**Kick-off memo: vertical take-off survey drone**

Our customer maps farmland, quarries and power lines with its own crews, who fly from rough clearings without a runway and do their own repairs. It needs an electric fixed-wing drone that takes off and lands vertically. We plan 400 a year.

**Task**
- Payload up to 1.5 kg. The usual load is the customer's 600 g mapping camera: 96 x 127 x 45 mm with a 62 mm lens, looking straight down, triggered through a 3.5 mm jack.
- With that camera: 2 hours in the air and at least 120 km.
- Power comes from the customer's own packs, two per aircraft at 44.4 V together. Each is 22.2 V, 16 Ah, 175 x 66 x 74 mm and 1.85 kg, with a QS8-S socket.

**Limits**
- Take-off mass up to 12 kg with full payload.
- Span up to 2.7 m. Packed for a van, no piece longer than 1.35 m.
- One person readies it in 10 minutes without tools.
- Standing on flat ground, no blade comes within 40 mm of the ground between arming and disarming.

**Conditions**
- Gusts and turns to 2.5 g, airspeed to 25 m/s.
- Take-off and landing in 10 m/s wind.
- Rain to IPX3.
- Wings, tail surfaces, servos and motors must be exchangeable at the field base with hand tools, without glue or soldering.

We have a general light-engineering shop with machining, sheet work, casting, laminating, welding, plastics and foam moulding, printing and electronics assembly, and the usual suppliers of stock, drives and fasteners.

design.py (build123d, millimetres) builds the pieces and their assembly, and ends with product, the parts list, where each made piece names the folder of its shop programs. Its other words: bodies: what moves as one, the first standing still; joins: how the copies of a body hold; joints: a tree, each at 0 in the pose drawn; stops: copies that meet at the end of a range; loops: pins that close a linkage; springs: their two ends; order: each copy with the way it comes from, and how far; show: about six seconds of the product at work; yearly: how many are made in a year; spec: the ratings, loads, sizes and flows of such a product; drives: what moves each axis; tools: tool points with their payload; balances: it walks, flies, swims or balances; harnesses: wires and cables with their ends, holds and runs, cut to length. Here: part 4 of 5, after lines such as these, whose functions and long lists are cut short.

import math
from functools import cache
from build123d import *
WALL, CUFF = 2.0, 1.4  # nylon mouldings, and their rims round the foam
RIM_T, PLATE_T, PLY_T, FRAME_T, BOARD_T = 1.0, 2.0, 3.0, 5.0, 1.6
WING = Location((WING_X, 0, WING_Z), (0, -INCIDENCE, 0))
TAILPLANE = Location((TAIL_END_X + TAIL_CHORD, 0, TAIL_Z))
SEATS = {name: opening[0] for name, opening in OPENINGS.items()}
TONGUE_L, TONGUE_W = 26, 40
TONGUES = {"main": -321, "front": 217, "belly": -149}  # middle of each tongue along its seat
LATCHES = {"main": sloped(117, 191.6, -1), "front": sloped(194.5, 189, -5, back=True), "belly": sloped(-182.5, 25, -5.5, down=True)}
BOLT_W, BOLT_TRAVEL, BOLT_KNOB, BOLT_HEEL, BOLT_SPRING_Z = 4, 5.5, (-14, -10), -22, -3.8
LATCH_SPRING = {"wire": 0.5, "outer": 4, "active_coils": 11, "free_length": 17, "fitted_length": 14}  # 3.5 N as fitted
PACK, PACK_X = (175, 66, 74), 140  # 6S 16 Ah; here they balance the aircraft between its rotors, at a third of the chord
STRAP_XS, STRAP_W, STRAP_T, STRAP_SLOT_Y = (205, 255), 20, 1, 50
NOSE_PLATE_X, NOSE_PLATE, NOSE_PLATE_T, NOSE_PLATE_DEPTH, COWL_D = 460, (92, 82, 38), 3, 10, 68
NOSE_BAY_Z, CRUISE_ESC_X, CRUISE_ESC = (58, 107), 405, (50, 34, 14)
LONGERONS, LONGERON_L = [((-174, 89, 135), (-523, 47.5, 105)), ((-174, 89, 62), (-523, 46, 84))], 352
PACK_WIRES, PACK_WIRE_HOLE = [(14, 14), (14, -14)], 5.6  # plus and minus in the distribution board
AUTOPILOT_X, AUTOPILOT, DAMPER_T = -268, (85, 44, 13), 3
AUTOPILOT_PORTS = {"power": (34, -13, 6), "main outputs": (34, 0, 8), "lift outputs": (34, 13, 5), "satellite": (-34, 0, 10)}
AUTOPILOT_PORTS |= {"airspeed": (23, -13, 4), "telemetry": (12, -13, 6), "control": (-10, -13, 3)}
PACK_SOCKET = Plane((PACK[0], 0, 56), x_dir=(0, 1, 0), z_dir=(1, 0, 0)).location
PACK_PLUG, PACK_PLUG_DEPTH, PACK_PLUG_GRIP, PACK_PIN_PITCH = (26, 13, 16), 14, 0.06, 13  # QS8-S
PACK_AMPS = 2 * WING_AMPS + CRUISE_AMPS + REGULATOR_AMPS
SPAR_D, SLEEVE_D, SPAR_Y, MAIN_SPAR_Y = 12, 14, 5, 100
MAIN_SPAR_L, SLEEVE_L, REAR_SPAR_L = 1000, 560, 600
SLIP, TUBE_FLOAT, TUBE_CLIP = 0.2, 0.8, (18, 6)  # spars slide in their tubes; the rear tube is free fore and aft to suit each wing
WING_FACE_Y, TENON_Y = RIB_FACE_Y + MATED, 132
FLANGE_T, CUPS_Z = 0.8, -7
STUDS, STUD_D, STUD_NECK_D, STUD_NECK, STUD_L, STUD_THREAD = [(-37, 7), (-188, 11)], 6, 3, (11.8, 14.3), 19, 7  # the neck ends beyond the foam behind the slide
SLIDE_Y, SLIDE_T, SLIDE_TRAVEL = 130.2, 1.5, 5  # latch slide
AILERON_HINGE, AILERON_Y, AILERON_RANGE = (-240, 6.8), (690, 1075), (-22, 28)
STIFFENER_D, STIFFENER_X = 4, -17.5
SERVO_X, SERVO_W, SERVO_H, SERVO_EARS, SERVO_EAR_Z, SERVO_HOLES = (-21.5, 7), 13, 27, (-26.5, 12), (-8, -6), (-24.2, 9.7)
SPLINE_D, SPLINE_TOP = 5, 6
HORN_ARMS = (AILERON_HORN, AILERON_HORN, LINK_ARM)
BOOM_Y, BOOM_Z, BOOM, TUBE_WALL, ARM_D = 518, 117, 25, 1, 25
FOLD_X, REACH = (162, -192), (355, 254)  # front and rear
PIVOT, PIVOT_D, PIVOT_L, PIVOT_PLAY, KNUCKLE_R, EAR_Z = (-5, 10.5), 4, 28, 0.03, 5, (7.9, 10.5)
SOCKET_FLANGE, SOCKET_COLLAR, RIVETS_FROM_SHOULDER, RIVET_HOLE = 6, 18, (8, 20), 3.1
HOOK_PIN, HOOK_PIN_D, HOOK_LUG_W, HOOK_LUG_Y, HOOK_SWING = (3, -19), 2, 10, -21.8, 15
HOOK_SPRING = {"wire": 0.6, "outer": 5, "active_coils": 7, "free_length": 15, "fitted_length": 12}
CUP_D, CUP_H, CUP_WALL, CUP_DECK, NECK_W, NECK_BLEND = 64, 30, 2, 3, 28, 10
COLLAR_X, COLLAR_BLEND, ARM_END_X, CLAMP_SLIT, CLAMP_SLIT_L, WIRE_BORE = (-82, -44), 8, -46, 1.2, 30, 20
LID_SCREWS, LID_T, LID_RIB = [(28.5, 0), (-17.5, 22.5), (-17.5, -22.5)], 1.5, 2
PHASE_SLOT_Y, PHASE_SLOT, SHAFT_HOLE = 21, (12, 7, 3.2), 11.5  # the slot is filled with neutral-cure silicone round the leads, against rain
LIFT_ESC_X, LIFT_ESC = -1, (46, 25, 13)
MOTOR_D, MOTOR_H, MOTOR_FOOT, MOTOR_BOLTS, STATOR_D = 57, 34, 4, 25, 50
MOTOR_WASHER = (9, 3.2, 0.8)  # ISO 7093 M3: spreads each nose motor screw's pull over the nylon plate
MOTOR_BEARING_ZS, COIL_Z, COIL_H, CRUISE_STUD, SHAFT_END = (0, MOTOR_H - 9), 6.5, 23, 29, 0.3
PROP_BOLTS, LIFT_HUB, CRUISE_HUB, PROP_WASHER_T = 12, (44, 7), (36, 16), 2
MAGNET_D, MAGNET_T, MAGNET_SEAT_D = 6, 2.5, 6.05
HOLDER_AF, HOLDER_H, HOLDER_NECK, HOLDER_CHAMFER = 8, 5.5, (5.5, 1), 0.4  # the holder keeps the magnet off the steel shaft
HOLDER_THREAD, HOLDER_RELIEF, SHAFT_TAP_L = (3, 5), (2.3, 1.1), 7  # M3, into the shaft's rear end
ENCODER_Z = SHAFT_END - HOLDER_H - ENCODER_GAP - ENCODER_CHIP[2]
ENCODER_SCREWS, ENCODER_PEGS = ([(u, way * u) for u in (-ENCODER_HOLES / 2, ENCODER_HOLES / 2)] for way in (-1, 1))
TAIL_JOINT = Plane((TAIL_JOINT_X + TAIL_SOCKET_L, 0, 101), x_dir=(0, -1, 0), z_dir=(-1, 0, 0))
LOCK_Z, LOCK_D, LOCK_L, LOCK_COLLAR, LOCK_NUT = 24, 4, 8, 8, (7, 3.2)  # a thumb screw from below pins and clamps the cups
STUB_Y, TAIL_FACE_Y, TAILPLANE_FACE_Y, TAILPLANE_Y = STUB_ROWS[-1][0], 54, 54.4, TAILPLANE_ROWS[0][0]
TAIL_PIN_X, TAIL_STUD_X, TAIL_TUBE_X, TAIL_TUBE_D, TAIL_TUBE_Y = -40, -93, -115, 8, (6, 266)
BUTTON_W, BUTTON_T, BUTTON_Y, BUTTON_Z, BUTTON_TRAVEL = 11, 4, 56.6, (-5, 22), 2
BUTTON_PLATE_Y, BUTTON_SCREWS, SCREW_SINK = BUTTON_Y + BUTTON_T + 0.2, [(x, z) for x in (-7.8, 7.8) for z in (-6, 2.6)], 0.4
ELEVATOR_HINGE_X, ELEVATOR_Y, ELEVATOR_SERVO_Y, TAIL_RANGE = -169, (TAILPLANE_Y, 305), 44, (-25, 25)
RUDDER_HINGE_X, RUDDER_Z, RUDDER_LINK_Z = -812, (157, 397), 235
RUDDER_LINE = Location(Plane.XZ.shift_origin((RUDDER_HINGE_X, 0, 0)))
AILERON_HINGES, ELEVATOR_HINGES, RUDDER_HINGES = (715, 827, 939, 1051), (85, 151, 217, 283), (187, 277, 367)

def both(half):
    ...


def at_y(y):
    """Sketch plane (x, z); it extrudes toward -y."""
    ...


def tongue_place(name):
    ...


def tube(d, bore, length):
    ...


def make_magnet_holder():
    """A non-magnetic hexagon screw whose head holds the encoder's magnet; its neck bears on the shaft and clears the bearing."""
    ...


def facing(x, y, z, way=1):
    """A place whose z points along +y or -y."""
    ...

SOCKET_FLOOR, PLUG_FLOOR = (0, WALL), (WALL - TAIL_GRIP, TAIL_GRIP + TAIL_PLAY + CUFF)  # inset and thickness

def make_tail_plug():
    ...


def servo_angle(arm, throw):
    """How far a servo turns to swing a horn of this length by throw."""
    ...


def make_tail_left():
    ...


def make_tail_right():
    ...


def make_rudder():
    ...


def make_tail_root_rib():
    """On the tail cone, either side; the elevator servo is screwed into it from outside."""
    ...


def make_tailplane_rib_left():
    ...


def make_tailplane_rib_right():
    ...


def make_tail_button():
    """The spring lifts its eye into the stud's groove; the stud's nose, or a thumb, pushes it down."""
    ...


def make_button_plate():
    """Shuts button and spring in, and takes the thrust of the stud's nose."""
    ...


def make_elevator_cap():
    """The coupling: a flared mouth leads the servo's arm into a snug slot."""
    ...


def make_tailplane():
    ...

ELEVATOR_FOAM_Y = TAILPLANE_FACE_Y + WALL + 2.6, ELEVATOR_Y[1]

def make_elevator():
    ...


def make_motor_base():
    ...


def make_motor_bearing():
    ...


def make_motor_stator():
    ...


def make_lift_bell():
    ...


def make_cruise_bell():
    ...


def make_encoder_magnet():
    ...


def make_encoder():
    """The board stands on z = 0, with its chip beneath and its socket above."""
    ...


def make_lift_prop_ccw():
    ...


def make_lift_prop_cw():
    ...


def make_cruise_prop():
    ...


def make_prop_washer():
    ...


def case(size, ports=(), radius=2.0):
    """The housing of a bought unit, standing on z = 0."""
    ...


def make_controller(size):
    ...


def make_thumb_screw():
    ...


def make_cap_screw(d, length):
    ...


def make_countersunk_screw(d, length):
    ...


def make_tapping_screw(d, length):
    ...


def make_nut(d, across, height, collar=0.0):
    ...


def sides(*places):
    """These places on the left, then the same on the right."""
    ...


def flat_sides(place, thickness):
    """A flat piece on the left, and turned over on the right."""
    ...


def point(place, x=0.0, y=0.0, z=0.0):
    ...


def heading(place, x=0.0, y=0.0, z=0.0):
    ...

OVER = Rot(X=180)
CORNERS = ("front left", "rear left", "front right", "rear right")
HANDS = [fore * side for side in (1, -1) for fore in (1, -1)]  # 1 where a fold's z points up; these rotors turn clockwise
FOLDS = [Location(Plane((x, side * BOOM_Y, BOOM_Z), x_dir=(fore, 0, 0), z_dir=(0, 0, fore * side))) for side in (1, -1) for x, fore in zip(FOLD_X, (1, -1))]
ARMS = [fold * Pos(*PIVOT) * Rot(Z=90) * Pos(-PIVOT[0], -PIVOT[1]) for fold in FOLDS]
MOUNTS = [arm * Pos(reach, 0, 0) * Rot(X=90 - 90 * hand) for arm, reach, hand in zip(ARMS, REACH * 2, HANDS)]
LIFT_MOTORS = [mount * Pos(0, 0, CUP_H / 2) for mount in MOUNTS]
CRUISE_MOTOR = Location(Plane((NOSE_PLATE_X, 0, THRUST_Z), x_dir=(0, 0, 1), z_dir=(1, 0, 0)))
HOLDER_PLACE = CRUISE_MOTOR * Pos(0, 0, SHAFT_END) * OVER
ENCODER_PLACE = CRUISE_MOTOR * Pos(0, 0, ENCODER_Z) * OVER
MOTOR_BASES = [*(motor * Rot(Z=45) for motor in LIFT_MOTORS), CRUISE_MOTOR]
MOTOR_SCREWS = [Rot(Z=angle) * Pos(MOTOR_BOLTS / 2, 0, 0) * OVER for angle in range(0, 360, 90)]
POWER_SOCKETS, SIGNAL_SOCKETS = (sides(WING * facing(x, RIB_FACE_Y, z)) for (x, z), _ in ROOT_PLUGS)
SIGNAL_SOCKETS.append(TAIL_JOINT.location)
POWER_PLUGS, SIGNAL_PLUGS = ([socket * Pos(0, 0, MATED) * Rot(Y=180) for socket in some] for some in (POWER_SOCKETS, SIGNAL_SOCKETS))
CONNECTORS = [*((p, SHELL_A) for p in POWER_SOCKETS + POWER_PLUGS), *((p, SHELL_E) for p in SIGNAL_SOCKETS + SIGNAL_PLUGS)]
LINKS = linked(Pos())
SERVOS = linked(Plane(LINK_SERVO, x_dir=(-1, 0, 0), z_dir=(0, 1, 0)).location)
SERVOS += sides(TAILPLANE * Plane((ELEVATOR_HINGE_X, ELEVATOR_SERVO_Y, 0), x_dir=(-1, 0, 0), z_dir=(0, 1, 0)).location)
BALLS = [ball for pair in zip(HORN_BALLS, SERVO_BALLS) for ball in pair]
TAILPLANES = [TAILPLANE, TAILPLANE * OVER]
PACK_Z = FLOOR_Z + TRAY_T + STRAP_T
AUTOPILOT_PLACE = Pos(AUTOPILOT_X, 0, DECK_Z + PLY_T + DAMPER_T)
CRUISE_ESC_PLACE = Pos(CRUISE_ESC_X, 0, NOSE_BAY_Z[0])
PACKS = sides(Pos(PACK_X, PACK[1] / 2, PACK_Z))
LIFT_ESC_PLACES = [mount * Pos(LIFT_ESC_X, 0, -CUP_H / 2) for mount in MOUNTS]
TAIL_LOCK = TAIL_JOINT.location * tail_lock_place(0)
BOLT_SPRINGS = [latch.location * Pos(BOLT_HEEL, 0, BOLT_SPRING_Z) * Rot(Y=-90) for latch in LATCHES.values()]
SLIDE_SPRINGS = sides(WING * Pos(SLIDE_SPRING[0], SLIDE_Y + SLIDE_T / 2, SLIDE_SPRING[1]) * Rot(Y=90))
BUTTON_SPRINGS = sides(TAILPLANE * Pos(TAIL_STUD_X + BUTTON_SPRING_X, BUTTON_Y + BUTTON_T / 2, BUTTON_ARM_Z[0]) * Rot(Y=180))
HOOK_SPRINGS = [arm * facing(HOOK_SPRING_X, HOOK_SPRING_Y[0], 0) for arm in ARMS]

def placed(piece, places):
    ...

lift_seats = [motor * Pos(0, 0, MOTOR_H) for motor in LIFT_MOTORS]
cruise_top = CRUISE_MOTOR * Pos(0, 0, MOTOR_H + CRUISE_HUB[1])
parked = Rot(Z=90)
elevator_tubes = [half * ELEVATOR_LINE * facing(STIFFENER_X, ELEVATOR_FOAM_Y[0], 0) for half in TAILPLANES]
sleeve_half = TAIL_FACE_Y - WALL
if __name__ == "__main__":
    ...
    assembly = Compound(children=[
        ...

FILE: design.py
        *placed(make_cap_screw(2.5, 6), [m * Pos(x, y, -CUP_H / 2 - LID_T) * OVER for m in MOUNTS for x, y in LID_SCREWS]),  # Mount cover screw
        *placed(case(LIFT_ESC), LIFT_ESC_PLACES),  # Lift controller
        CRUISE_ESC_PLACE * make_controller(CRUISE_ESC),  # Cruise controller-1
        *placed(make_motor_base(), MOTOR_BASES[:4]),  # Lift motor base
        *placed(make_motor_stator(), MOTOR_BASES[:4]),  # Lift motor stator
        *placed(make_motor_bearing(), [m * Pos(0, 0, z) for m in LIFT_MOTORS for z in MOTOR_BEARING_ZS]),  # Lift motor bearing
        *placed(make_lift_bell(), LIFT_MOTORS),  # Lift motor bell
        *placed(make_countersunk_screw(3, 6), [base * screw * Pos(0, 0, CUP_DECK) for base in MOTOR_BASES[:4] for screw in MOTOR_SCREWS]),  # Lift motor screw
        *placed(make_lift_prop_cw(), lift_seats[0::3]),  # Lift propeller CW
        *placed(make_lift_prop_ccw(), lift_seats[1:3]),  # Lift propeller CCW
        *placed(make_prop_washer(), [seat * Pos(0, 0, LIFT_HUB[1]) for seat in lift_seats]),  # Propeller washer
        *placed(make_cap_screw(3, 12), [seat * Pos(x, 0, LIFT_HUB[1] + PROP_WASHER_T) for seat in lift_seats for x in both(PROP_BOLTS / 2)]),  # Propeller screw
        CRUISE_MOTOR * make_motor_base(),  # Cruise motor base-1
        CRUISE_MOTOR * make_motor_stator(),  # Cruise motor stator-1
        *placed(make_motor_bearing(), [CRUISE_MOTOR * Pos(0, 0, z) for z in MOTOR_BEARING_ZS]),  # Cruise motor bearing
        CRUISE_MOTOR * make_cruise_bell(),  # Cruise motor bell-1
        *placed(tube(*MOTOR_WASHER), [CRUISE_MOTOR * screw * Pos(0, 0, NOSE_PLATE_T) for screw in MOTOR_SCREWS]),  # Cruise motor washer
        *placed(make_cap_screw(3, 8), [CRUISE_MOTOR * screw * Pos(0, 0, NOSE_PLATE_T + MOTOR_WASHER[2]) for screw in MOTOR_SCREWS]),  # Cruise motor screw
        HOLDER_PLACE * make_magnet_holder(),  # Magnet holder-1
        HOLDER_PLACE * Pos(0, 0, HOLDER_H - MAGNET_T) * make_encoder_magnet(),  # Encoder magnet-1
        ENCODER_PLACE * make_encoder(),  # Cruise encoder-1
        *placed(make_tapping_screw(2.9, 9.5), [CRUISE_MOTOR * Pos(u, v, ENCODER_Z - BOARD_T) * OVER for u, v in ENCODER_SCREWS]),  # Encoder screw
        CRUISE_MOTOR * Pos(0, 0, MOTOR_H) * parked * make_cruise_prop(),  # Cruise propeller-1
        cruise_top * tube(24, 8.4, PROP_WASHER_T),  # Cruise washer-1
        cruise_top * Pos(0, 0, PROP_WASHER_T) * make_nut(8, 13, 6.8, 2.4),  # Cruise nut-1
        TAIL_JOINT * make_tail_plug(),  # Tail plug-1
        TAIL_LOCK * make_thumb_screw(),  # Thumb screw-1
        TAIL_LOCK * Pos(0, 0, -sum(PLUG_FLOOR)) * OVER * Rot(Z=90) * make_nut(LOCK_D, *LOCK_NUT),  # Tail nut-1
        Pos() * make_tail_left(),  # Tail left-1
        Pos() * make_tail_right(),  # Tail right-1
        Pos() * make_rudder(),  # Rudder-1
        RUDDER_LINE * facing(STIFFENER_X, RUDDER_Z[0], 0) * tube(STIFFENER_D, STIFFENER_D - 1, RUDDER_Z[1] - RUDDER_Z[0]),  # Rudder tube-1
        TAILPLANE * facing(TAIL_TUBE_X, -sleeve_half, 0) * tube(TAIL_TUBE_D + 2 * TUBE_WALL, TAIL_TUBE_D + SLIP, 2 * sleeve_half),  # Tail sleeve-1
        *placed(make_tail_root_rib(), TAILPLANES),  # Tail root rib
        *placed(make_tailplane(), TAILPLANES),  # Tailplane
        TAILPLANE * make_tailplane_rib_left(),  # Tailplane rib left-1
        TAILPLANE * make_tailplane_rib_right(),  # Tailplane rib right-1
        *placed(make_tail_button(), flat_sides(TAILPLANE * Pos(TAIL_STUD_X, 0, 0) * at_y(BUTTON_Y + BUTTON_T).location, BUTTON_T)),  # Tail button
        *placed(make_button_plate(), flat_sides(TAILPLANE * Pos(TAIL_STUD_X, 0, 0) * at_y(BUTTON_PLATE_Y + PLATE_T).location, PLATE_T)),  # Button plate
        *placed(make_countersunk_screw(2, 8), sides(*(TAILPLANE * facing(TAIL_STUD_X + x, TAILPLANE_FACE_Y + SCREW_SINK, z, -1) for x, z in BUTTON_SCREWS))),  # Button screw
        *placed(tube(TAIL_TUBE_D, TAIL_TUBE_D - 2 * TUBE_WALL, TAIL_TUBE_Y[1] - TAIL_TUBE_Y[0]), [p * facing(TAIL_TUBE_X, TAIL_TUBE_Y[0], 0) for p in TAILPLANES]),  # Tailplane tube
        *placed(make_elevator(), TAILPLANES),  # Elevator
        *placed(make_elevator_cap(), TAILPLANES),  # Elevator cap
        *placed(tube(STIFFENER_D, STIFFENER_D - 1, ELEVATOR_FOAM_Y[1] - ELEVATOR_FOAM_Y[0]), elevator_tubes),  # Elevator tube
    ])


# ---------------------------------------------------------------- pieces

SIDES = {1: "left", 2: "right"}
UP, DOWN, FORE, AFT, LEFT, RIGHT = [0, 0, 1], [0, 0, -1], [1, 0, 0], [-1, 0, 0], [0, 1, 0], [0, -1, 0]
OUTBOARD, INBOARD = {1: LEFT, 2: RIGHT}, {1: RIGHT, 2: LEFT}
LIFT_MOTOR = "brushless outrunner motor 5015, 170 KV, 50 V 32 A, shaft 4"
NOSE_MOTOR = "brushless outrunner motor 5015, 210 KV, 50 V 40 A, shaft M8 with two drive pins, rear end tapped"
SERVO = "digital servo 17 g, metal gears, 5 V, 0.3 N m"
HINGE = "pinned nylon hinge 12 x 26"
PUSHROD = "pushrod M2 with two ball links, 90 between centres"
WHITE, RED, CARBON = "#ecebe6 plastic", "#f5321e plastic", "#2b2b2e plastic"


def made(material, finish, *names):
    return {name: {"folder": name.lower().replace(" ", "_"), "material": material, "finish": finish} for name in names}


def bought(name, material, finish, grams, threads=()):
    return {"bought": name, "material": material, "finish": finish, "grams": grams, **({"threads": list(threads)} if threads else {})}


def thread(d, start, length, male=False):
    pitch = {2: 0.4, 2.5: 0.45, 3: 0.5, 4: 0.7, 8: 1.25}[d]
    return {"male": male, "d": d, "pitch": pitch, "from": list(start), "to": [*start[:2], start[2] + length]}

def carbon_tube(d, bore, length):
    grams = round(math.pi / 4 * (d * d - bore * bore) * length * 1.55e-3, 1)
    return bought(f"carbon tube {d} x {bore}, {length:.0f} long", "carbon fibre", CARBON, grams)


MOTOR_THREADS = [thread(3, point(screw), MOTOR_FOOT) for screw in MOTOR_SCREWS]
CRUISE_SHAFT_THREADS = [thread(8, (0, 0, MOTOR_H + CRUISE_STUD), -14, True), thread(HOLDER_THREAD[0], (0, 0, SHAFT_END), SHAFT_TAP_L)]
CRUISE_CONTROLLER = "brushless speed controller 12S 60 A, opto, field-oriented, with brake, encoder input and propeller parking, motor current limited to 40 A"
HANDED = [f"{name} {side}" for name in ("Fuselage", "Wing", "Inner cover", "Outer cover", "Aileron") for side in SIDES.values()]
PIECES = {
    **made("foam", WHITE, *HANDED, "Main hatch", "Front hatch", "Belly hatch", "Receiver cover"),
    **made("foam", RED, "Tail left", "Tail right", "Rudder", "Tailplane", "Elevator"),
    **made("foam", "black rubber", "Skid", "Camera cradle", "Camera pocket", "Damping pad", "Pack pad"),
    **made("PA12", "#e6e3d8 plastic", "Power cover"),
    **made("ABS", "black plastic", "Main rim", "Front rim", "Receiver frame", "Power frame", "Tongue", "Catch", "Shelf", "Wire cover"),
    **made("ABS", "black plastic", "Front side plate", "Rear side plate", "Nose side plate", "Horn", "Latch housing", "Latch floor"),
    **made("ABS", "black plastic", "Servo frame", "Junction frame", "Aileron horn", "Tail button"),
    **made("ABS", RED, "Horn plate"),
    **made("ABS", WHITE, "Servo cover", "Junction cover"),
    "Fin servo cover": {"folder": "servo_cover", "material": "ABS", "finish": RED},
    **made("plywood", "plywood", "Autopilot plate", "Junction plate"),
    **made("PC", "black plastic", "Battery tray"),
    **made("acetal (POM)", "light grey plastic", "Latch bolt"),
    **made("PA6-GF30", "black plastic", "Nose plate", "Body rib left", "Body rib right", "Wing rib left", "Wing rib right"),
    **made("PA6", "black plastic", "Tail socket", "Tail plug", "Tail root rib", "Tailplane rib left", "Tailplane rib right", "Elevator cap"),
    **made("aluminium 6061-T6", "black anodised", "Fold fork", "Fold socket", "Motor mount", "Mount cover"),
    **made("aluminium 7075-T6", "black anodised", "Fold hook"),
    **made("aluminium 6061-T6", "aluminium", "Boom cheek", "Button plate"),
    **made("stainless steel 304", "stainless steel", "Wing stud", "Tail stud", "Latch slide", "Latch spring", "Hook spring", "Magnet holder"),
    **made("FR4", "green plastic", "Power board", "Wiring board", "Junction board"),
    "Main cross tube": carbon_tube(SLEEVE_D + 2 * TUBE_WALL, SLEEVE_D + SLIP, 2 * WING_FACE_Y),
    "Rear cross tube": carbon_tube(SPAR_D + 2 * TUBE_WALL, SPAR_D + SLIP, 2 * WING_FACE_Y),
    "Main spar": carbon_tube(SPAR_D, SPAR_D - 2 * TUBE_WALL, MAIN_SPAR_L),
    "Spar sleeve": carbon_tube(SLEEVE_D, SPAR_D + SLIP, SLEEVE_L),
    "Rear spar": carbon_tube(SPAR_D, SPAR_D - 2 * TUBE_WALL, REAR_SPAR_L),
    # the arms come with their rivet holes and notches
    "Front arm": carbon_tube(ARM_D, ARM_D - 2 * TUBE_WALL, REACH[0] + ARM_END_X - SOCKET_COLLAR),
    "Rear arm": carbon_tube(ARM_D, ARM_D - 2 * TUBE_WALL, REACH[1] + ARM_END_X - SOCKET_COLLAR),
    "Aileron tube": carbon_tube(STIFFENER_D, STIFFENER_D - 1, AILERON_Y[1] - AILERON_Y[0]),
    "Elevator tube": carbon_tube(STIFFENER_D, STIFFENER_D - 1, ELEVATOR_FOAM_Y[1] - ELEVATOR_FOAM_Y[0]),
    "Longeron": carbon_tube(STIFFENER_D, STIFFENER_D - 1, LONGERON_L),
    "Rudder tube": carbon_tube(STIFFENER_D, STIFFENER_D - 1, RUDDER_Z[1] - RUDDER_Z[0]),
    "Tailplane tube": carbon_tube(TAIL_TUBE_D, TAIL_TUBE_D - 2 * TUBE_WALL, TAIL_TUBE_Y[1] - TAIL_TUBE_Y[0]),
    "Tail sleeve": carbon_tube(TAIL_TUBE_D + 2 * TUBE_WALL, TAIL_TUBE_D + SLIP, 2 * (TAIL_FACE_Y - WALL)),
    "Boom": bought("square carbon tube 25 x 25 x 1, 326 long, slotted and drilled", "carbon fibre", CARBON, 45),
    "Lift motor base": bought(LIFT_MOTOR, "aluminium 7075", "black anodised", 26, MOTOR_THREADS),
    "Lift motor stator": bought(LIFT_MOTOR, "copper on silicon steel", "copper", 105),
    "Lift motor bearing": bought(LIFT_MOTOR, "bearing steel", "steel", 4),
    "Lift motor bell": bought(LIFT_MOTOR, "aluminium and steel", "black anodised", 76, [thread(3, (x, 0, MOTOR_H), -3.5) for x in both(PROP_BOLTS / 2)]),
    "Cruise motor base": bought(NOSE_MOTOR, "aluminium 7075", "black anodised", 26, MOTOR_THREADS),
    "Cruise motor stator": bought(NOSE_MOTOR, "copper on silicon steel", "copper", 105),
    "Cruise motor bearing": bought(NOSE_MOTOR, "bearing steel", "steel", 4),
    "Cruise motor bell": bought(NOSE_MOTOR, "aluminium and steel", "black anodised", 84, CRUISE_SHAFT_THREADS),
    "Lift propeller CW": bought("carbon propeller 20 x 7, clockwise", "carbon fibre", "#141416 plastic", 42),
    "Lift propeller CCW": bought("carbon propeller 20 x 7, counter-clockwise", "carbon fibre", "#141416 plastic", 42),
    # the nose propeller comes with its hub drilled for the drive pins
    "Cruise propeller": bought("electric propeller 20 x 13", "pa6, glass-filled", "#9a9c98 plastic", 98),
    "Propeller washer": bought("propeller plate 22 x 2, holes 12 apart", "aluminium", "aluminium", 1.9),
    "Cruise washer": bought("large washer M8, ISO 7093", "stainless steel", "stainless steel", 6),
    "Cruise motor washer": bought("large or penny washer ISO7093 M3, 9 x 0.8, zinc steel", "mild steel", "zinc steel", 0.35),
    "Lift controller": bought("brushless speed controller 12S 40 A, opto, on a flat heat plate", "aluminium and FR4", "dark grey plastic", 30),
    "Cruise controller": bought(CRUISE_CONTROLLER, "aluminium and FR4", "dark grey plastic", 55),
    "Cruise encoder": bought("absolute magnetic angle encoder module MT6701, PWM output, conformal coated, 5 V 0.05 W", "FR4", "green plastic", 2),
    "Encoder magnet": bought("diametral magnet 6 x 2.5, NdFeB N35SH, epoxy coated", "NdFeB", "black paint", 0.5),
    "Servo case": bought(SERVO, "pa6, glass-filled", "black plastic", 15.5),
    "Servo shaft": bought(SERVO, "brass", "brass", 1.5, [thread(2, (0, 0, SPLINE_TOP), -6)]),
    "Link arm": bought("servo horn 20, 25-tooth spline", "pom", "white plastic", 0.4),
    "Drive arm": bought("servo horn 13 with tall hub, 25-tooth spline", "pom", "white plastic", 0.5),
    "Pushrod": bought(PUSHROD, "steel and nylon", "black plastic", 2.6),
    "Link ball": bought(PUSHROD, "brass", "brass", 0.4),
    "Hinge leaf": bought(HINGE, "pa6", "white plastic", 0.25),
    "Hinge flap": bought(HINGE, "pa6", "white plastic", 0.25),
    "Power socket": bought("D-sub 7W2 socket, high-current solder cups, 70 A", "steel and PBT", "zinc steel", 10),
    "Power plug": bought("D-sub 7W2 plug, high-current solder cups, 70 A", "steel and PBT", "zinc steel", 10),
    "Signal socket": bought("D-sub 9 socket, solder cups, gold, 5 A", "steel and PBT", "zinc steel", 5),
    "Signal plug": bought("D-sub 9 plug, solder cups, gold, 5 A", "steel and PBT", "zinc steel", 5),
    "Battery pack": bought("lithium polymer battery 6S 22.2 V 16 Ah 15C, QS8-S socket", "lithium polymer", "#2358b0 plastic", 1850),
    "Pack plug": bought("QS8-S anti-spark plug, 110 A, 180 A peak", "nylon and brass", "black plastic", 16),
    "Airspeed probe": bought("airspeed probe: pitot-static tube with pressure sensor, CAN, 5 V 0.2 W", "aluminium and nylon", "dark grey plastic", 14),
    "Tube clip": bought("nylon snap-grip hose clip 14", "pa6", "black plastic", 0.7),
    "Thumb screw": bought("knurled thumb screw M4 x 8 with high collar", "aluminium", "black anodised", 3.4, [thread(LOCK_D, (0, 0, 0), -LOCK_L, True)]),
    "Board post": bought("nylon round spacer M2 x 5, plain, outside 5", "pa6", "black plastic", 0.1),
    "Board insert": bought("flanged press-in insert M2 x 3, knurled", "brass", "brass", 0.2, [thread(2, (0, 0, PLY_T), -PLY_T - 0.5)]),
    "Battery strap": bought("hook-and-loop strap 20 x 500", "fabric", "black fabric", 8),
    "Autopilot": bought("autopilot with gyros and barometer, 5 V 2.5 W", "ABS and FR4", "dark grey plastic", 40),
    "Regulator": bought("step-down regulator 12S to 5 V 10 A", "aluminium and FR4", "#1c4fa0 plastic", 35),
    "Control receiver": bought("radio control receiver, S.BUS, 5 V 0.5 W", "ABS and FR4", "black plastic", 8),
    "Telemetry radio": bought("telemetry radio with built-in aerial, 5 V 1 W", "ABS and FR4", "dark grey plastic", 14),
    "Satellite receiver": bought("satellite receiver with compass, 5 V 0.7 W", "ABS and FR4", "black plastic", 32),
    "Safety switch": bought("lit safety push switch 7 mm, 5 V", "PC", "red plastic", 2),
    "Camera": bought("full-frame mapping camera with 35 mm lens and its own battery", "magnesium and glass", "black plastic", 600),
    "Rivet": bought("blind rivet 3 x 6, dome, aluminium, grip 1.5 to 3.5", "aluminium AlMg3.5", "black anodised", 0.2),
    "Boom spacer": bought("aluminium round spacer M3 x 25, plain, outside 5", "aluminium", "aluminium", 0.8),
    "Link nut": bought("nylon-insert nut M2", "stainless steel", "stainless steel", 0.2, [thread(2, (0, 0, 0), 2.6)]),
    "Key pin": {"bought": "ISO2338 2x4"},
    "Tail nut": {"bought": "ISO4032 M4"},
    "Pivot pin": {"bought": "ISO2338 4x28"},
    "Hook pin": bought("hardened dowel pin 2 m6 x 24, steel, ISO 8734", "hardened steel, 60 HRC", "steel", 0.59),
    "Wave washer": {"bought": "DIN137 M4"},
    "Stud nut": {"bought": "ISO10511 M3"},
    "Boom nut": {"bought": "ISO10511 M3"},
    "Cruise nut": {"bought": "ISO7040 M8"},
    # every screw that has no lock nut and doesn't cut its own thread goes in with thread locker, of a kind that ABS bears
    "Boom bolt": {"bought": "ISO4762 M3x35"},
    "Propeller screw": {"bought": "ISO4762 M3x12"},
    "Cruise motor screw": {"bought": "ISO4762 M3x8"},
    "Lift motor screw": {"bought": "ISO10642 M3x6"},
    "Button screw": {"bought": "ISO10642 M2x8"},
    "Clamp screw": {"bought": "ISO4762 M2.5x10", "finish": "blackened steel"},
    "Mount cover screw": {"bought": "ISO4762 M2.5x6", "finish": "blackened steel"},
    "Link screw": {"bought": "ISO4762 M2x10"},
    "Arm screw": {"bought": "ISO4762 M2x5"},
    "Connector screw": {"bought": "TAPPING 2.9x9.5"},
    "Encoder screw": {"bought": "TAPPING 2.9x9.5"},
    "Servo screw": {"bought": "TAPPING 2.2x9.5"},
    "Bay screw": {"bought": "ISO7045 M2x5"},
    "Board screw": {"bought": "ISO7045 M2x10"},
    "Cover screw": {"bought": "ISO7045 M2x10"},
}
PIECES["Rivet"]["set"] = True
PIECES["Wing stud"]["threads"] = PIECES["Tail stud"]["threads"] = [thread(3, (0, 0, -STUD_THREAD), STUD_THREAD - 1.1, True)]
PIECES["Magnet holder"]["threads"] = [thread(HOLDER_THREAD[0], (0, 0, -HOLDER_THREAD[1]), HOLDER_THREAD[1] - HOLDER_RELIEF[1], True)]


# ---------------------------------------------------------------- what moves


def of(k, *names):
    """Copy k of each piece."""
    return [f"{name}-{k}" for name in names]


def lot(name, k, each):
    """The k-th lot of a piece that comes in lots of each."""
    return [f"{name}-{(k - 1) * each + i + 1}" for i in range(each)]


def hinges(part, k):
    """The hinge leaves or flaps of surface k: ailerons, elevators, rudder."""
    return lot(f"Hinge {part}", k, 4)[: len(RUDDER_HINGES) if k == 5 else 4]


ARM_TUBES = ["Front arm-1", "Rear arm-1", "Front arm-2", "Rear arm-2"]
LIFT_PROPS = ["Lift propeller CW-1", "Lift propeller CCW-1", "Lift propeller CCW-2", "Lift propeller CW-2"]
HORNS = [["Aileron horn-1"], ["Aileron horn-2"], ["Horn plate-1", "Horn-1"]]
HATCHES = ["Main hatch-1", "Front hatch-1", "Belly hatch-1"]
HALVES = ["Fuselage left-1", "Fuselage right-1"]
# surfaces worked by a pushrod: name, foam, stiffener, hinge lot, what carries it, range
LINKED = [
    ("left aileron", "Aileron left-1", "Aileron tube-1", 1, "Wing left-1", AILERON_RANGE),
    ("right aileron", "Aileron right-1", "Aileron tube-2", 2, "Wing right-1", AILERON_RANGE),
    ("rudder", "Rudder-1", "Rudder tube-1", 5, "Tail right-1", TAIL_RANGE),
]
bodies, joints, stops, loops, springs, drives = {"airframe": HALVES}, [], [], [], [], []


def joint(name, copies, on, at, axis, travel=None, kind="hinge", **more):
    bodies[name] = copies
    joints.append({"name": name, "type": kind, "on": on, "moves": name, "at": at, "axis": axis, **({"range": list(travel)} if travel else {}), **more})


def stop(name, at, *between):
    stops.append({"joint": name, "at": at, "between": list(between)})


def sprung(copy, place, spring, moving, fixed):
    springs.append({"copy": copy, "from": [moving, point(place)], "to": [fixed, point(place, z=spring["fitted_length"])]})


def servo_drive(name, k):
    drives.append({"joint": name, "by": of(k, "Servo case", "Servo shaft"), "rated": 0.1, "peak": 0.3, "speed": 430})


for k, (corner, fold, arm, motor, hand) in enumerate(zip(CORNERS, FOLDS, ARMS, LIFT_MOTORS, HANDS), 1):
    swing, hook, rotor = f"{corner} arm", f"{corner} hook", f"{corner} rotor"
    carried = of(k, "Fold socket", "Hook pin", "Hook spring", "Motor mount", "Key pin", "Mount cover", "Lift controller", "Lift motor base", "Lift motor stator")
    carried += [ARM_TUBES[k - 1], *lot("Rivet", k + 4, 4), *lot("Clamp screw", k, 4), *lot("Mount cover screw", k, 3)]
    carried += lot("Lift motor screw", k, 4) + lot("Lift motor bearing", k, 2)
    # the washer steadies a folded arm on a level wing, and the packing holds it in transport; the open arm is held by its hook
    joint(swing, carried, "airframe", point(fold, *PIVOT), heading(fold, z=-1), (0, 90), after={hook: HOOK_SWING}, holds_by=of(k, "Wave washer", "Fold socket"))
    joint(hook, of(k, "Fold hook"), swing, point(arm, *HOOK_PIN), heading(arm, z=1), (0, HOOK_SWING))
    spinning = [*of(k, "Lift motor bell", "Propeller washer"), LIFT_PROPS[k - 1], *lot("Propeller screw", k, 2)]
    joint(rotor, spinning, swing, point(motor), [0, 0, -hand], after={swing: 90})
    for angle in (0, 90):
        stop(swing, angle, *of(k, "Fold socket", "Fold fork"))
    stop(hook, 0, *of(k, "Fold hook", "Fold socket"))
    stop(hook, HOOK_SWING, f"Fold hook-{k}", ARM_TUBES[k - 1])
    sprung(f"Hook spring-{k}", HOOK_SPRINGS[k - 1], HOOK_SPRING, hook, swing)
    drives.append({"joint": rotor, "by": of(k, "Lift motor stator", "Lift motor bell"), "rated": 0.9, "peak": 1.8, "speed": 6500 * 6})

# The nose propeller runs only in the air; from arming to the transition, and from the transition to disarming, it is held level
joint("cruise propeller", of(1, "Cruise motor bell", "Cruise propeller", "Cruise washer", "Cruise nut", "Magnet holder", "Encoder magnet"), "airframe", point(CRUISE_MOTOR), FORE)
drives.append({"joint": "cruise propeller", "by": of(1, "Cruise motor stator", "Cruise motor bell"), "rated": 0.9, "peak": 1.8, "speed": 5000 * 6})

for k, ((name, foam, stiffener, row, _, travel), link) in enumerate(zip(LINKED, LINKS), 1):
    axis, horn_ball, arm_ball = heading(link, y=-1), 2 * k - 1, 2 * k
    ball = ("Link ball", "Link screw", "Link nut")
    turn = [servo_angle(HORN_ARMS[k - 1], throw) for throw in travel]
    joint(f"{name} servo", of(k, "Servo shaft", "Link arm", "Arm screw") + of(arm_ball, *ball), "airframe", point(SERVOS[k - 1]), axis, turn)
    joint(f"{name} rod", of(k, "Pushrod"), f"{name} servo", point(BALLS[arm_ball - 1]), axis)  # both ends are balls
    joint(name, [foam, stiffener, *HORNS[k - 1], *hinges("flap", row), *of(horn_ball, *ball)], "airframe", point(link), axis, travel)
    loops.append({"between": [f"{name} rod", name], "at": point(BALLS[horn_ball - 1]), "axis": axis})
    servo_drive(f"{name} servo", k)

for k, side in SIDES.items():
    name, latch = f"{side} elevator", f"{side} wing latch"
    copies = of(k, "Elevator", "Elevator cap", "Elevator tube", "Drive arm") + of(k + 3, "Servo shaft", "Arm screw") + hinges("flap", k + 2)
    joint(name, copies, "airframe", point(SERVOS[k + 2]), LEFT, TAIL_RANGE)
    servo_drive(name, k + 3)
    joint(latch, of(k, "Latch slide"), "airframe", point(SLIDE_SPRINGS[k - 1]), heading(WING, x=1), (0, SLIDE_TRAVEL), "slide")
    for at in (0, SLIDE_TRAVEL):
        stop(latch, at, f"Latch slide-{k}", f"Wing rib {side}-1")
    sprung(f"Latch spring-{k + 3}", SLIDE_SPRINGS[k - 1], LATCH_SPRING, latch, "airframe")
    button = f"{side} tailplane button"
    joint(button, of(k, "Tail button"), "airframe", point(BUTTON_SPRINGS[k - 1]), DOWN, (0, BUTTON_TRAVEL), "slide")
    for at in (0, BUTTON_TRAVEL):
        stop(button, at, f"Tail button-{k}", f"Tailplane rib {side}-1")
    sprung(f"Latch spring-{k + 5}", BUTTON_SPRINGS[k - 1], LATCH_SPRING, button, "airframe")

for k, (name, latch) in enumerate(LATCHES.items(), 1):
    bolt = f"{name} hatch bolt"
    joint(bolt, of(k, "Latch bolt"), "airframe", point(BOLT_SPRINGS[k - 1]), heading(latch.location, x=-1), (0, BOLT_TRAVEL), "slide")
    for at in (0, BOLT_TRAVEL):
        stop(bolt, at, *of(k, "Latch bolt", "Latch housing"))
    sprung(f"Latch spring-{k}", BOLT_SPRINGS[k - 1], LATCH_SPRING, bolt, "airframe")


# ---------------------------------------------------------------- what holds

joins = []


def join(how, first, *others):
    joins.extend([other, first, how] for other in others)


join("glue", HALVES[0], HALVES[1], *of(1, "Nose plate", "Tail socket", "Battery tray", "Autopilot plate", "Main rim", "Receiver frame", "Power frame"))
join("glue", HALVES[0], *lot("Catch", 1, 3), "Safety switch-1")
join("glue", HALVES[1], *of(1, "Nose plate", "Tail socket", "Battery tray"))
join("glue", "Camera cradle-1", *HALVES, "Camera pocket-1")
# the bought electronics are on double-sided tape and can be peeled off
join("glue", HALVES[0], *of(1, "Regulator", "Cruise controller", "Satellite receiver"))
join("glue", "Autopilot plate-1", "Damping pad-1", "Control receiver-1")
join("glue", "Damping pad-1", "Autopilot-1")
join("glue", "Power cover-1", "Telemetry radio-1")

join("glue", "Battery tray-1", *lot("Pack pad", 1, 2))
join("press", "Shelf-1", *lot("Board insert", 1, 4))
join("press", "Autopilot plate-1", *lot("Board insert", 2, 4))
join("glue", "Receiver cover-1", "Receiver frame-2")
join("press", "Receiver frame-1", "Receiver cover-1")
join("tie", "Battery tray-1", *lot("Battery strap", 1, 2))  # hook and loop, drawn tight round tray and packs
join("press", "Camera cradle-1", "Camera-1")
join("press", "Camera pocket-1", "Camera-1")
join("clamp", "Rear cross tube-1", *lot("Tube clip", 1, 2))  # inside both side plates; with them off, the tube comes out for a long payload
join("glue", "Outer cover right-1", "Airspeed probe-1")
join("glue", "Magnet holder-1", "Encoder magnet-1")  # epoxy; the holder goes into the shaft with thread locker
join("glue", "Tail plug-1", "Tail nut-1")
join("glue", "Tail left-1", "Tail right-1", "Tail plug-1", "Tail sleeve-1")
join("snap", "Tail socket-1", "Tail plug-1")
for k, lid in enumerate(HATCHES, 1):
    join("glue", lid, *of(k, "Tongue", "Latch housing"))
    join("glue", f"Latch housing-{k}", f"Latch floor-{k}")
for k, side in SIDES.items():
    join("glue", HALVES[k - 1], f"Body rib {side}-1", "Main cross tube-1", *of(k, "Front side plate", "Rear side plate", "Nose side plate", "Front rim", "Skid"))
    join("glue", f"Front side plate-{k}", "Shelf-1", "Main cross tube-1")
    join("press", HALVES[k - 1], f"Wire cover-{k}")
    join("glue", HALVES[k - 1], *lot("Longeron", k, 2))
    join("press", f"Battery pack-{k}", f"Pack plug-{k}")
    join("tie", f"Battery pack-{k}", *lot("Battery strap", 1, 2))
    join("glue", f"Wing {side}-1", *of(1, f"Wing rib {side}", f"Inner cover {side}", f"Outer cover {side}"), *of(k, "Main spar", "Spar sleeve", "Rear spar", "Junction plate"))
    join("glue", f"Spar sleeve-{k}", f"Main spar-{k}", f"Wing rib {side}-1", *lot("Boom cheek", k, 2))
    join("glue", f"Rear spar-{k}", *lot("Boom cheek", k, 2))
    join("glue", f"Wing {side}-1", f"Junction frame-{k}")
    join("press", f"Junction plate-{k}", *lot("Board insert", k + 4, 2))
    join("glue", f"Tail {side}-1", f"Tail root rib-{k}")
    join("glue", f"Tailplane-{k}", f"Tailplane rib {side}-1", *hinges("leaf", k + 2))
    join("glue", f"Elevator-{k}", f"Elevator cap-{k}", *hinges("flap", k + 2))
    join("overmould", f"Tailplane tube-{k}", f"Tailplane-{k}")
    join("overmould", f"Elevator tube-{k}", f"Elevator-{k}")
for k, (_, foam, stiffener, row, carrier, _) in enumerate(LINKED, 1):
    join("glue", carrier, f"Servo frame-{k}", *hinges("leaf", row))
    join("glue", foam, *HORNS[k - 1], *hinges("flap", row))
    join("overmould", stiffener, foam)
for k, arm_tube in enumerate(ARM_TUBES, 1):
    join("clamp", arm_tube, f"Motor mount-{k}")
    join("press", f"Motor mount-{k}", f"Key pin-{k}")
    join("glue", f"Mount cover-{k}", f"Lift controller-{k}")  # thermal adhesive: the ribbed cover is the controller's heat sink
    # the spigots are bonded with epoxy and riveted wet, which also seals the aluminium from the carbon
    join("glue", f"Boom-{(k + 1) // 2}", f"Fold fork-{k}")
    join("glue", arm_tube, f"Fold socket-{k}")
    join("stake", f"Fold fork-{k}", *lot("Rivet", k, 4))  # the blind rivets' ends are upset inside the spigots
    join("stake", f"Fold socket-{k}", *lot("Rivet", k + 4, 4))
    # both pins are pressed in with retaining compound
    join("press", f"Fold fork-{k}", f"Pivot pin-{k}")
    join("press", f"Fold socket-{k}", f"Hook pin-{k}")


# ---------------------------------------------------------------- order of assembly


def put(copies, way=None, travel=30, **more):
    return {"put": [copies] if isinstance(copies, str) else copies, **({"from": way, "travel": travel} if way else {}), **more}


def group(name, *steps):
    return {"group": name, "steps": list(steps)}


def connector_steps(name, k):
    """A D-sub and its two screws."""
    index = {"Power socket": 0, "Power plug": 2, "Signal socket": 4, "Signal plug": 7}[name] + k
    way = heading(CONNECTORS[index - 1][0], z=1)
    return put(f"{name}-{k}", way), put(lot("Connector screw", index, 2), way)


def board_steps(board, posts, way):
    inserts, spacers, screws = ([f"Board {name}-{k}" for k in posts] for name in ("insert", "post", "screw"))
    return put(inserts, [-v for v in way]), put(spacers, way), put(board, way), put(screws, way)


def hinge_steps(row, way):
    return [put(list(pair), way) for pair in zip(hinges("leaf", row), hinges("flap", row))]


def servo_steps(k):
    """A flat-lying servo with its arm, in its framed bay."""
    shaft, out = heading(SERVOS[k - 1], z=1), heading(LINKS[k - 1], z=-1)
    unit = group(f"servo {k}", put(of(k, "Servo case", "Servo shaft")), put(f"Link arm-{k}", shaft), put(f"Arm screw-{k}", shaft))
    return put(f"Servo frame-{k}", out), unit, put(f"@servo {k}", out)


def surface_steps(k):
    """The servo's cover, the hinged surface and the pushrod."""
    name, foam, stiffener, row, *_ = LINKED[k - 1]
    link, ball = LINKS[k - 1], BALLS[2 * k - 1]
    out, across = heading(link, z=-1), heading(ball, z=1)
    horn_steps = [put(copy, out) for copy in HORNS[k - 1]]
    return (
        put("Fin servo cover-1" if name == "rudder" else f"Servo cover-{k}", out),
        put(lot("Bay screw", k, 4), out),
        group(name, put(stiffener), put(foam, heading(link, y=1), 400), *horn_steps, *hinge_steps(row, heading(link, x=1))),
        put(f"@{name}", heading(link, x=-1), 100),
        put([f"Pushrod-{k}", *lot("Link ball", k, 2)], across, 10),
        put(lot("Link screw", k, 2), across, 15),
        put(lot("Link nut", k, 2), heading(ball, z=-1), 10),
    )


def motor_parts(kind, k):
    return [*of(k, f"{kind} motor base", f"{kind} motor stator", f"{kind} motor bell"), *lot(f"{kind} motor bearing", k, 2)]


def arm_steps(k):
    """A fork in its boom, and the arm that hinges in it."""
    fold, arm = FOLDS[k - 1], ARMS[k - 1]
    pod = group(
        f"pod {k}",
        put(f"Motor mount-{k}"),
        put(f"Key pin-{k}", DOWN),
        put(motor_parts("Lift", k), UP),
        put(lot("Lift motor screw", k, 4), DOWN, 40),
        group(f"controller {k}", put(f"Mount cover-{k}"), put(f"Lift controller-{k}", UP)),
        put(f"@controller {k}", DOWN, 40),
        put(lot("Mount cover screw", k, 3), DOWN),
    )
    return (
        put(f"Fold fork-{k}", heading(fold, x=1), 50),
        put(lot("Rivet", 2 * k - 1, 2), heading(fold, y=1)),
        put(lot("Rivet", 2 * k, 2), heading(fold, y=-1)),
        group(
            f"arm {k}",
            put(f"Fold socket-{k}"),
            put(ARM_TUBES[k - 1], heading(arm, x=1), 50),
            put(lot("Rivet", 2 * k + 7, 2), heading(arm, z=1)),
            put(lot("Rivet", 2 * k + 8, 2), heading(arm, z=-1)),
            put(f"Hook spring-{k}", heading(arm, y=-1)),
            put(f"Fold hook-{k}", heading(arm, y=-1)),
            put(f"Hook pin-{k}", UP),
            pod,
            put(f"@pod {k}", heading(arm, x=1), 50),
            put(lot("Clamp screw", k, 4), UP),
        ),
        put(f"@arm {k}", heading(fold, y=1)),
        put(f"Wave washer-{k}", path=[heading(fold, x=12), heading(fold, y=-40)]),
        put(f"Pivot pin-{k}", heading(fold, z=1), 40),
    )


def wing_steps(k):
    side, out, back, under = SIDES[k], OUTBOARD[k], INBOARD[k], heading(WING, z=-1)
    inner_cheek, outer_cheek = lot("Boom cheek", k, 2)[:: 1 if k == 1 else -1]
    spar_steps = put(f"Spar sleeve-{k}"), put(inner_cheek, out, 80), put(f"Rear spar-{k}", back, 120), put(outer_cheek, out, 90), put(f"Main spar-{k}", out, 480)
    return (
        group(f"{side} wing rib", put(f"Wing rib {side}-1"), *connector_steps("Power plug", k), *connector_steps("Signal plug", k)),
        put(f"@{side} wing rib", out),
        put(f"Latch slide-{k}", path=[heading(WING, x=SLIDE_TRAVEL), [20 * v for v in out]]),
        put(f"Latch spring-{k + 3}", out),
        group(
            f"{side} wing",
            put(f"Wing {side}-1"),
            group(f"{side} spars", *spar_steps),
            put(f"@{side} spars", under, 60),
            group(f"{side} junction", put(f"Junction plate-{k}"), *board_steps(f"Junction board-{k}", (2 * k + 7, 2 * k + 8), under)),
            put(f"@{side} junction", under, 40),
            *servo_steps(k),
            *surface_steps(k),
            group(f"{side} boom", put(f"Boom-{k}"), put(lot("Boom spacer", k, 2), out), *arm_steps(2 * k - 1), *arm_steps(2 * k)),
            put(f"@{side} boom", DOWN, 80),
            put(lot("Boom bolt", k, 2), out, 40),
            put(lot("Boom nut", k, 2), back, 10),
        ),
        put(f"@{side} wing", out, 140),
        put(f"Inner cover {side}-1", under),
        put(f"Outer cover {side}-1", under, 15),
        put(f"Junction frame-{k}", under),
        put(f"Junction cover-{k}", under),
        put(lot("Bay screw", k + 3, 4), under),
    )


def tail_half_steps(k):
    side, out, back = SIDES[k], OUTBOARD[k], INBOARD[k]
    rib = group(f"{side} tail rib", put(f"Tail root rib-{k}"), put(f"Tail stud-{k}", out), put(f"Stud nut-{k + 4}", back))
    return put(f"Tail {side}-1"), rib, put(f"@{side} tail rib", out)


def elevator_servo_steps(k):
    out = OUTBOARD[k]
    return put(of(k + 3, "Servo case", "Servo shaft"), out, 50), put(lot("Servo screw", k, 2), out), put(f"Drive arm-{k}", out), put(f"Arm screw-{k + 3}", out)


def tailplane_steps(k, cone):
    """A tailplane half is finished, and the tail cone is plugged onto it; the stud's nose pushes the button down."""
    side, out, back = SIDES[k], OUTBOARD[k], INBOARD[k]
    latch = [put(copy, out) for copy in (f"Tail button-{k}", f"Latch spring-{k + 5}", f"Button plate-{k}")]
    return (
        put(f"Tailplane tube-{k}"),
        put(f"Tailplane-{k}", out, 230),
        group(f"{side} tailplane rib", put(f"Tailplane rib {side}-1"), *latch, put(lot("Button screw", k, 4), back)),
        put(f"@{side} tailplane rib", back, 70),
        group(f"{side} elevator", put(f"Elevator tube-{k}"), put(f"Elevator-{k}", out, 260), put(f"Elevator cap-{k}", back), *hinge_steps(k + 2, FORE)),
        put(f"@{side} elevator", AFT, 70),
        put(cone, back, 70, aside={f"Tail button-{k}": [0, 0, -BUTTON_TRAVEL]}),
    )


def half_steps(k):
    return put(HALVES[k - 1]), put(of(k, "Front side plate", "Rear side plate", "Nose side plate") + lot("Longeron", k, 2), INBOARD[k], 100)


def body_rib_steps(k):
    side = SIDES[k]
    studs = put(lot("Wing stud", k, 2), OUTBOARD[k]), put(lot("Stud nut", k, 2), INBOARD[k])
    rib = group(f"{side} body rib", put(f"Body rib {side}-1"), *studs, *connector_steps("Power socket", k), *connector_steps("Signal socket", k))
    return rib, put(f"@{side} body rib", OUTBOARD[k])


def hatch_steps(k, name):
    seat, latch = SEATS[name].location, LATCHES[name].location
    swing = {"at": point(tongue_place(name), math.copysign(TONGUE_L / 2, TONGUES[name])), "axis": heading(latch, y=-1), "angle": 14}
    return (
        group(f"{name} hatch", put(HATCHES[k - 1]), put(f"Tongue-{k}", heading(seat, z=-1))),
        put(f"@{name} hatch", turn=swing, path=[heading(latch, 12, 0, 3), heading(latch, z=60)]),
        put(f"Latch floor-{k}", heading(latch, z=1)),
        put(f"Latch bolt-{k}", path=[heading(latch, x=-BOLT_TRAVEL), heading(latch, z=20)]),
        put(f"Latch spring-{k}", heading(latch, z=1)),
        put(f"Latch housing-{k}", heading(latch, z=1)),
    )


ORDER = [
    *half_steps(1),
    group(
        "nose",
        put("Nose plate-1"),
        put(motor_parts("Cruise", 1), FORE),
        put(lot("Cruise motor washer", 1, 4), AFT),
        put(lot("Cruise motor screw", 1, 4), AFT),
        put("Magnet holder-1", AFT),
        put("Encoder magnet-1", AFT),
        put("Cruise encoder-1", AFT),
        put(lot("Encoder screw", 1, 2), AFT),
    ),
    put("@nose", RIGHT, 60),
    put("Cruise controller-1", RIGHT, 40),
    group("tail socket", put("Tail socket-1"), *connector_steps("Signal socket", 3)),
    put("@tail socket", RIGHT, 60),
    put("Battery tray-1", RIGHT, 80),
    group("shelf", put("Shelf-1"), *board_steps("Power board-1", range(1, 5), UP)),
    put("@shelf", RIGHT, 100),
    group("avionics", put("Autopilot plate-1"), *board_steps("Wiring board-1", range(5, 9), UP), put(of(1, "Damping pad", "Control receiver"), UP), put("Autopilot-1", UP)),
    put("@avionics", RIGHT, 90),
    group("right half", *half_steps(2)),
    put("@right half", RIGHT, 100),
    put(lot("Tube clip", 1, 2), UP, 50),
    # the main tube and the root ribs are bonded with a pair of spars in them as a jig
    put(of(1, "Main cross tube", "Rear cross tube"), LEFT, 260),
    *body_rib_steps(1),
    *body_rib_steps(2),
    put([*of(1, "Main rim", "Receiver frame", "Power frame"), *lot("Front rim", 1, 2)], UP, 40),
    *(put(f"Catch-{k}", heading(latch.location, z=1)) for k, latch in enumerate(LATCHES.values(), 1)),
    put(lot("Skid", 1, 2), DOWN),
    put(of(1, "Regulator", "Satellite receiver"), UP, 160),
    put("Safety switch-1", LEFT),
    group("power cover", put("Power cover-1"), put("Telemetry radio-1", path=[[-8, 0, 0], [0, 0, -45]])),
    put("@power cover", UP, 40),
    put(lot("Cover screw", 1, 4), UP),
    put("Wire cover-1", path=[[0, -20, 0], [60, 0, 0], [0, 0, 110]]),
    put("Wire cover-2", path=[[0, 20, 0], [60, 0, 0], [0, 0, 110]]),
    group("receiver cover", put("Receiver cover-1"), put("Receiver frame-2", heading(SEATS["receiver"].location, z=-1))),
    put("@receiver cover", heading(SEATS["receiver"].location, z=1)),
    group(
        "fin unit",
        *tail_half_steps(2),
        group("tail plug", put("Tail plug-1"), put("Tail nut-1", path=[[0, 0, 6], [-50, 0, 0]]), *connector_steps("Signal plug", 3)),
        put("@tail plug", LEFT, 50),
        put("Tail sleeve-1", LEFT, 60),
        group("left tail half", *tail_half_steps(1)),
        put("@left tail half", LEFT, 70),
        *servo_steps(3),
        *elevator_servo_steps(1),
        *elevator_servo_steps(2),
        *surface_steps(3),
    ),
    group("half tail", *tailplane_steps(1, "@fin unit")),
    group("tail", *tailplane_steps(2, "@half tail")),
    put("@tail", AFT, 70),
    put("Thumb screw-1", heading(TAIL_LOCK, z=1)),
    *wing_steps(1),
    *wing_steps(2),
    put("Airspeed probe-1", heading(WING, z=-1)),
    # the propellers go on while the packs are still unplugged, so that no motor can start under a hand
    put(LIFT_PROPS, UP),
    put(lot("Propeller washer", 1, 4), UP),
    put(lot("Propeller screw", 1, 8), UP),
    put("Cruise propeller-1", FORE, 40),
    put("Cruise washer-1", FORE),
    put("Cruise nut-1", FORE),  # the blades are then set level; the controller stores the encoder's angle once it has power
    put("Camera cradle-1", path=[[0, 0, 80], [62, 0, 0], [0, 0, 90]]),
    put("Camera pocket-1", path=[[0, 0, 60], [62, 0, 0], [0, 0, 90]]),
    put("Camera-1", path=[[0, 0, 36], [40, 0, 0], [0, 0, 140]]),
    put("Pack pad-1", path=[[70, 0, 10], [0, 0, 160]]),
    put("Pack pad-2", UP, 160),
    put("Battery pack-1", path=[[0, -PACK[1] / 2, 9], [63, 0, 0], [0, 0, 150]]),
    put("Battery pack-2", path=[[0, 0, 9], [63, 0, 0], [0, PACK[1] / 2, 0], [0, 0, 150]], aside={"Battery pack-1": [-115, 0, 0]}),
    put(lot("Battery strap", 1, 2), in_place="threaded"),
    put(lot("Pack plug", 1, 2), path=[[20, 0, 0], [0, 0, 100]]),
    *(step for k, name in enumerate(LATCHES, 1) for step in hatch_steps(k, name)),
]

# ---------------------------------------------------------------- wiring

# VBAT, 44.4 V: 33 A in the hover, 85 A with all five motors at rated torque, 169 A for seconds with all at their peak.
# The pack lead puts both packs in series; its anti-spark plugs are the main switch. Each outlet of the distribution board has its own fuse:
#   each wing, 32 A (64 peak), 60 A fuse, AWG12: wing feed, root 7W2, wing loom, junction board
#     each arm, 16 A (32 peak), 30 A fuse on the junction board, AWG14: arm lead, 40 A controller, phase leads, lift motor
#   cruise, 20 A (40 peak, the controller's limit), 40 A fuse, AWG12: cruise lead, 60 A controller, phase leads, nose motor
#     cruise encoder, 5 V 10 mA from that controller's sensor port, AWG28: encoder lead. At zero throttle the controller brakes the
#     propeller, turns it to the nearer of its two level positions and holds it there
#   regulator, 1 A, 3 A fuse, AWG22: left trunk; no motor's fuse cuts it
# +5V, up to 10 A: from the regulator to the wiring board, which has a 2 A fuse for each of
#   two aileron servos: trunk, root D-sub 9, wing loom, junction board, servo lead
#   two elevator servos and the rudder servo: tail loom, tail D-sub 9, servo leads
#   the autopilot, which feeds satellite receiver, control receiver, telemetry radio, safety switch and,
#     by the right trunk and wing loom, the airspeed probe
# The packs have no protection board: the autopilot reads volts and amps and lands on a low pack; they are balanced on the charger.
# The safety switch and the radio's stop command take the signal from all five controllers, which then cut their motors.

harnesses = []
LOOMS_AFTER = "Safety switch-1"
COLOURS = {"GND": "black", "VBAT": "red", "VREG": "red", "+5V": "red", "+3V3": "orange", "AVIONICS": "red", "SERVO": "red", "TX": "green", "RX": "yellow"}
SERVO_LEAD = Plane((SERVO_X[0], 0, 4 - SERVO_H), x_dir=(0, 1, 0), z_dir=AFT).location
ROOT_SIGNALS = "AILERON SERVO GND LIFT_A LIFT_B"
PROBE_NETS, PROBE_PINS = "+5V CAN_H CAN_L GND", (6, 7, 8, 9)  # the CAN wires are a twisted pair


def harness(name, after, ends, runs, *wires, **holds):
    harnesses.append({"name": name, "after": after, "ends": ends, "holds": holds, "runs": runs, "wires": [w for some in wires for w in some]})


def pigtail(name, soldered, laid, bench, ends, runs, *wires, **holds):
    """A harness whose bench ends are soldered while their piece lies loose; the rest is threaded, plugged and held at the step laid."""
    ends = {key: value if key in bench else {"after": laid, **value} for key, value in ends.items()}
    harness(name, soldered, ends, runs, *wires, **{key: {"after": laid, **value} for key, value in holds.items()})


def cores(first, second, nets, gauge, amps=0.0, pins=None, far_pins=None):
    """Silicone wires from pin to pin; the supply wires among them carry amps."""
    wires = []
    for i, net in enumerate(nets.split()):
        colour = next((colour for start, colour in COLOURS.items() if net.startswith(start)), "white" if gauge > 20 else "blue")
        current = amps if colour in ("red", "black", "blue") else 0.01
        near, far = (some[i] if some else i + 1 for some in (pins, far_pins))
        wires.append([net, f"{first}.{near}", f"{second}.{far}", f"AWG{gauge} silicone {colour}", current])
    return wires


def outlet(at, out, row):
    return Plane(at, x_dir=row, z_dir=out).location


def end(copy, by, place, **more):
    """An end that leaves along the z of its place, with its pins along x."""
    return {"on": copy, "by": by, "at": point(place), "out": heading(place, z=1), "row": heading(place, x=1), **more}


def on_board(copy, reference):
    return {"board": copy, "ref": reference}


def xt60(copy, reference, keyed):
    return {**on_board(copy, reference), "amps": 35, "mm2": 3.5, "keyed": keyed}  # XT60H, on AWG12


def port(copy, place, height, socket):
    u, v, pins = socket
    return end(copy, f"JST GH {pins}", place * outlet((u, v, height), UP, LEFT))


def autopilot(name):
    return port("Autopilot-1", AUTOPILOT_PLACE, AUTOPILOT[2], AUTOPILOT_PORTS[name])


def cups(name, k):
    """The solder cups of a D-sub: two heavy ones, or nine in two rows."""
    places = {"Power socket": POWER_SOCKETS, "Power plug": POWER_PLUGS, "Signal socket": SIGNAL_SOCKETS, "Signal plug": SIGNAL_PLUGS}
    place, way = places[name][k - 1] * Pos(0, 0, CUPS_Z) * OVER, 1 if "socket" in name else -1
    spots = [(-8.9, 0), (8.9, 0)] if "Power" in name else [(2.77 * (i - (count - 1) / 2), v) for count, v in ((5, -1.42), (4, 1.42)) for i in range(count)]
    return end(f"{name}-{k}", "solder", place, pins={str(i): point(place, way * u, v) for i, (u, v) in enumerate(spots, 1)})


def glued(copy, at, along):
    return {"by": "glue", "on": copy, "at": at, "along": along}


def covered(cover, *via):
    return {"via": list(via), "cover": cover}


def dressed(cover, *via):
    """A run whose slack is bent by hand into a loop."""
    return {**covered(cover, *via), "dressed": True}


def phase_leads(name, after, stator, base, controller, pads, amps, *way, **holds):
    """A motor's own three leads, out through an opening of its base."""
    ends = {"motor": end(stator, "lead", base * outlet((0, PHASE_SLOT_Y, COIL_Z), DOWN, FORE), pitch=3), "pads": end(controller, "solder", pads, pitch=6)}
    harness(name, after, ends, [["motor", *way, "pads"]], cores("motor", "pads", "U V W", 16, amps), **holds)


def pack_lead():
    """Plus goes to the left pack and minus to the right one; a link joins their other poles, so that neither pack's two meet on the board."""
    ends, holds, runs = {}, {}, [["left", 104, [372, 0, 98], "right"]]
    for (k, side), pole, (_, y) in zip(SIDES.items(), ("plus", "minus"), PACK_WIRES):
        s, cups_at = OUTBOARD[k][1], PACKS[k - 1] * PACK_SOCKET * Pos(0, 0, PACK_PLUG[2]) * Rot(Z=180)
        ends[pole] = on_board("Power board-1", f"J{k}")
        ends[side] = end(f"Battery pack-{k}", "solder", cups_at, drawn=f"Pack plug-{k}", pitch=PACK_PIN_PITCH, after=f"Pack plug-{k}", keyed="either pack may go on either plug")
        holds[f"{side} bridge"] = glued(HALVES[k - 1], [188, y, 161.5], FORE)  # takes the pull off the solder joint
        # the lead is tucked under the strap's free end
        holds[f"{side} strap"] = {"by": "tape", "on": "Battery strap-2", "at": [STRAP_XS[1], s * 22, PACK_Z + PACK[2] + 6], "along": FORE, "after": "Battery strap-2"}
        runs.append([pole, 36, f"{side} bridge", 86, f"{side} strap", 160, [330, s * 34, 134], [360, s * 38, 118], side])
    wires = [["PACK", "plus.1", "left.1", "red"], ["LINK", "left.2", "right.1", "blue"], ["GND", "minus.1", "right.2", "black"]]
    pigtail("Pack lead", "Power board-1", LOOMS_AFTER, ("plus", "minus"), ends, runs, [[*wire, f"AWG6 silicone {colour}", PACK_AMPS] for *wire, colour in wires], **holds)
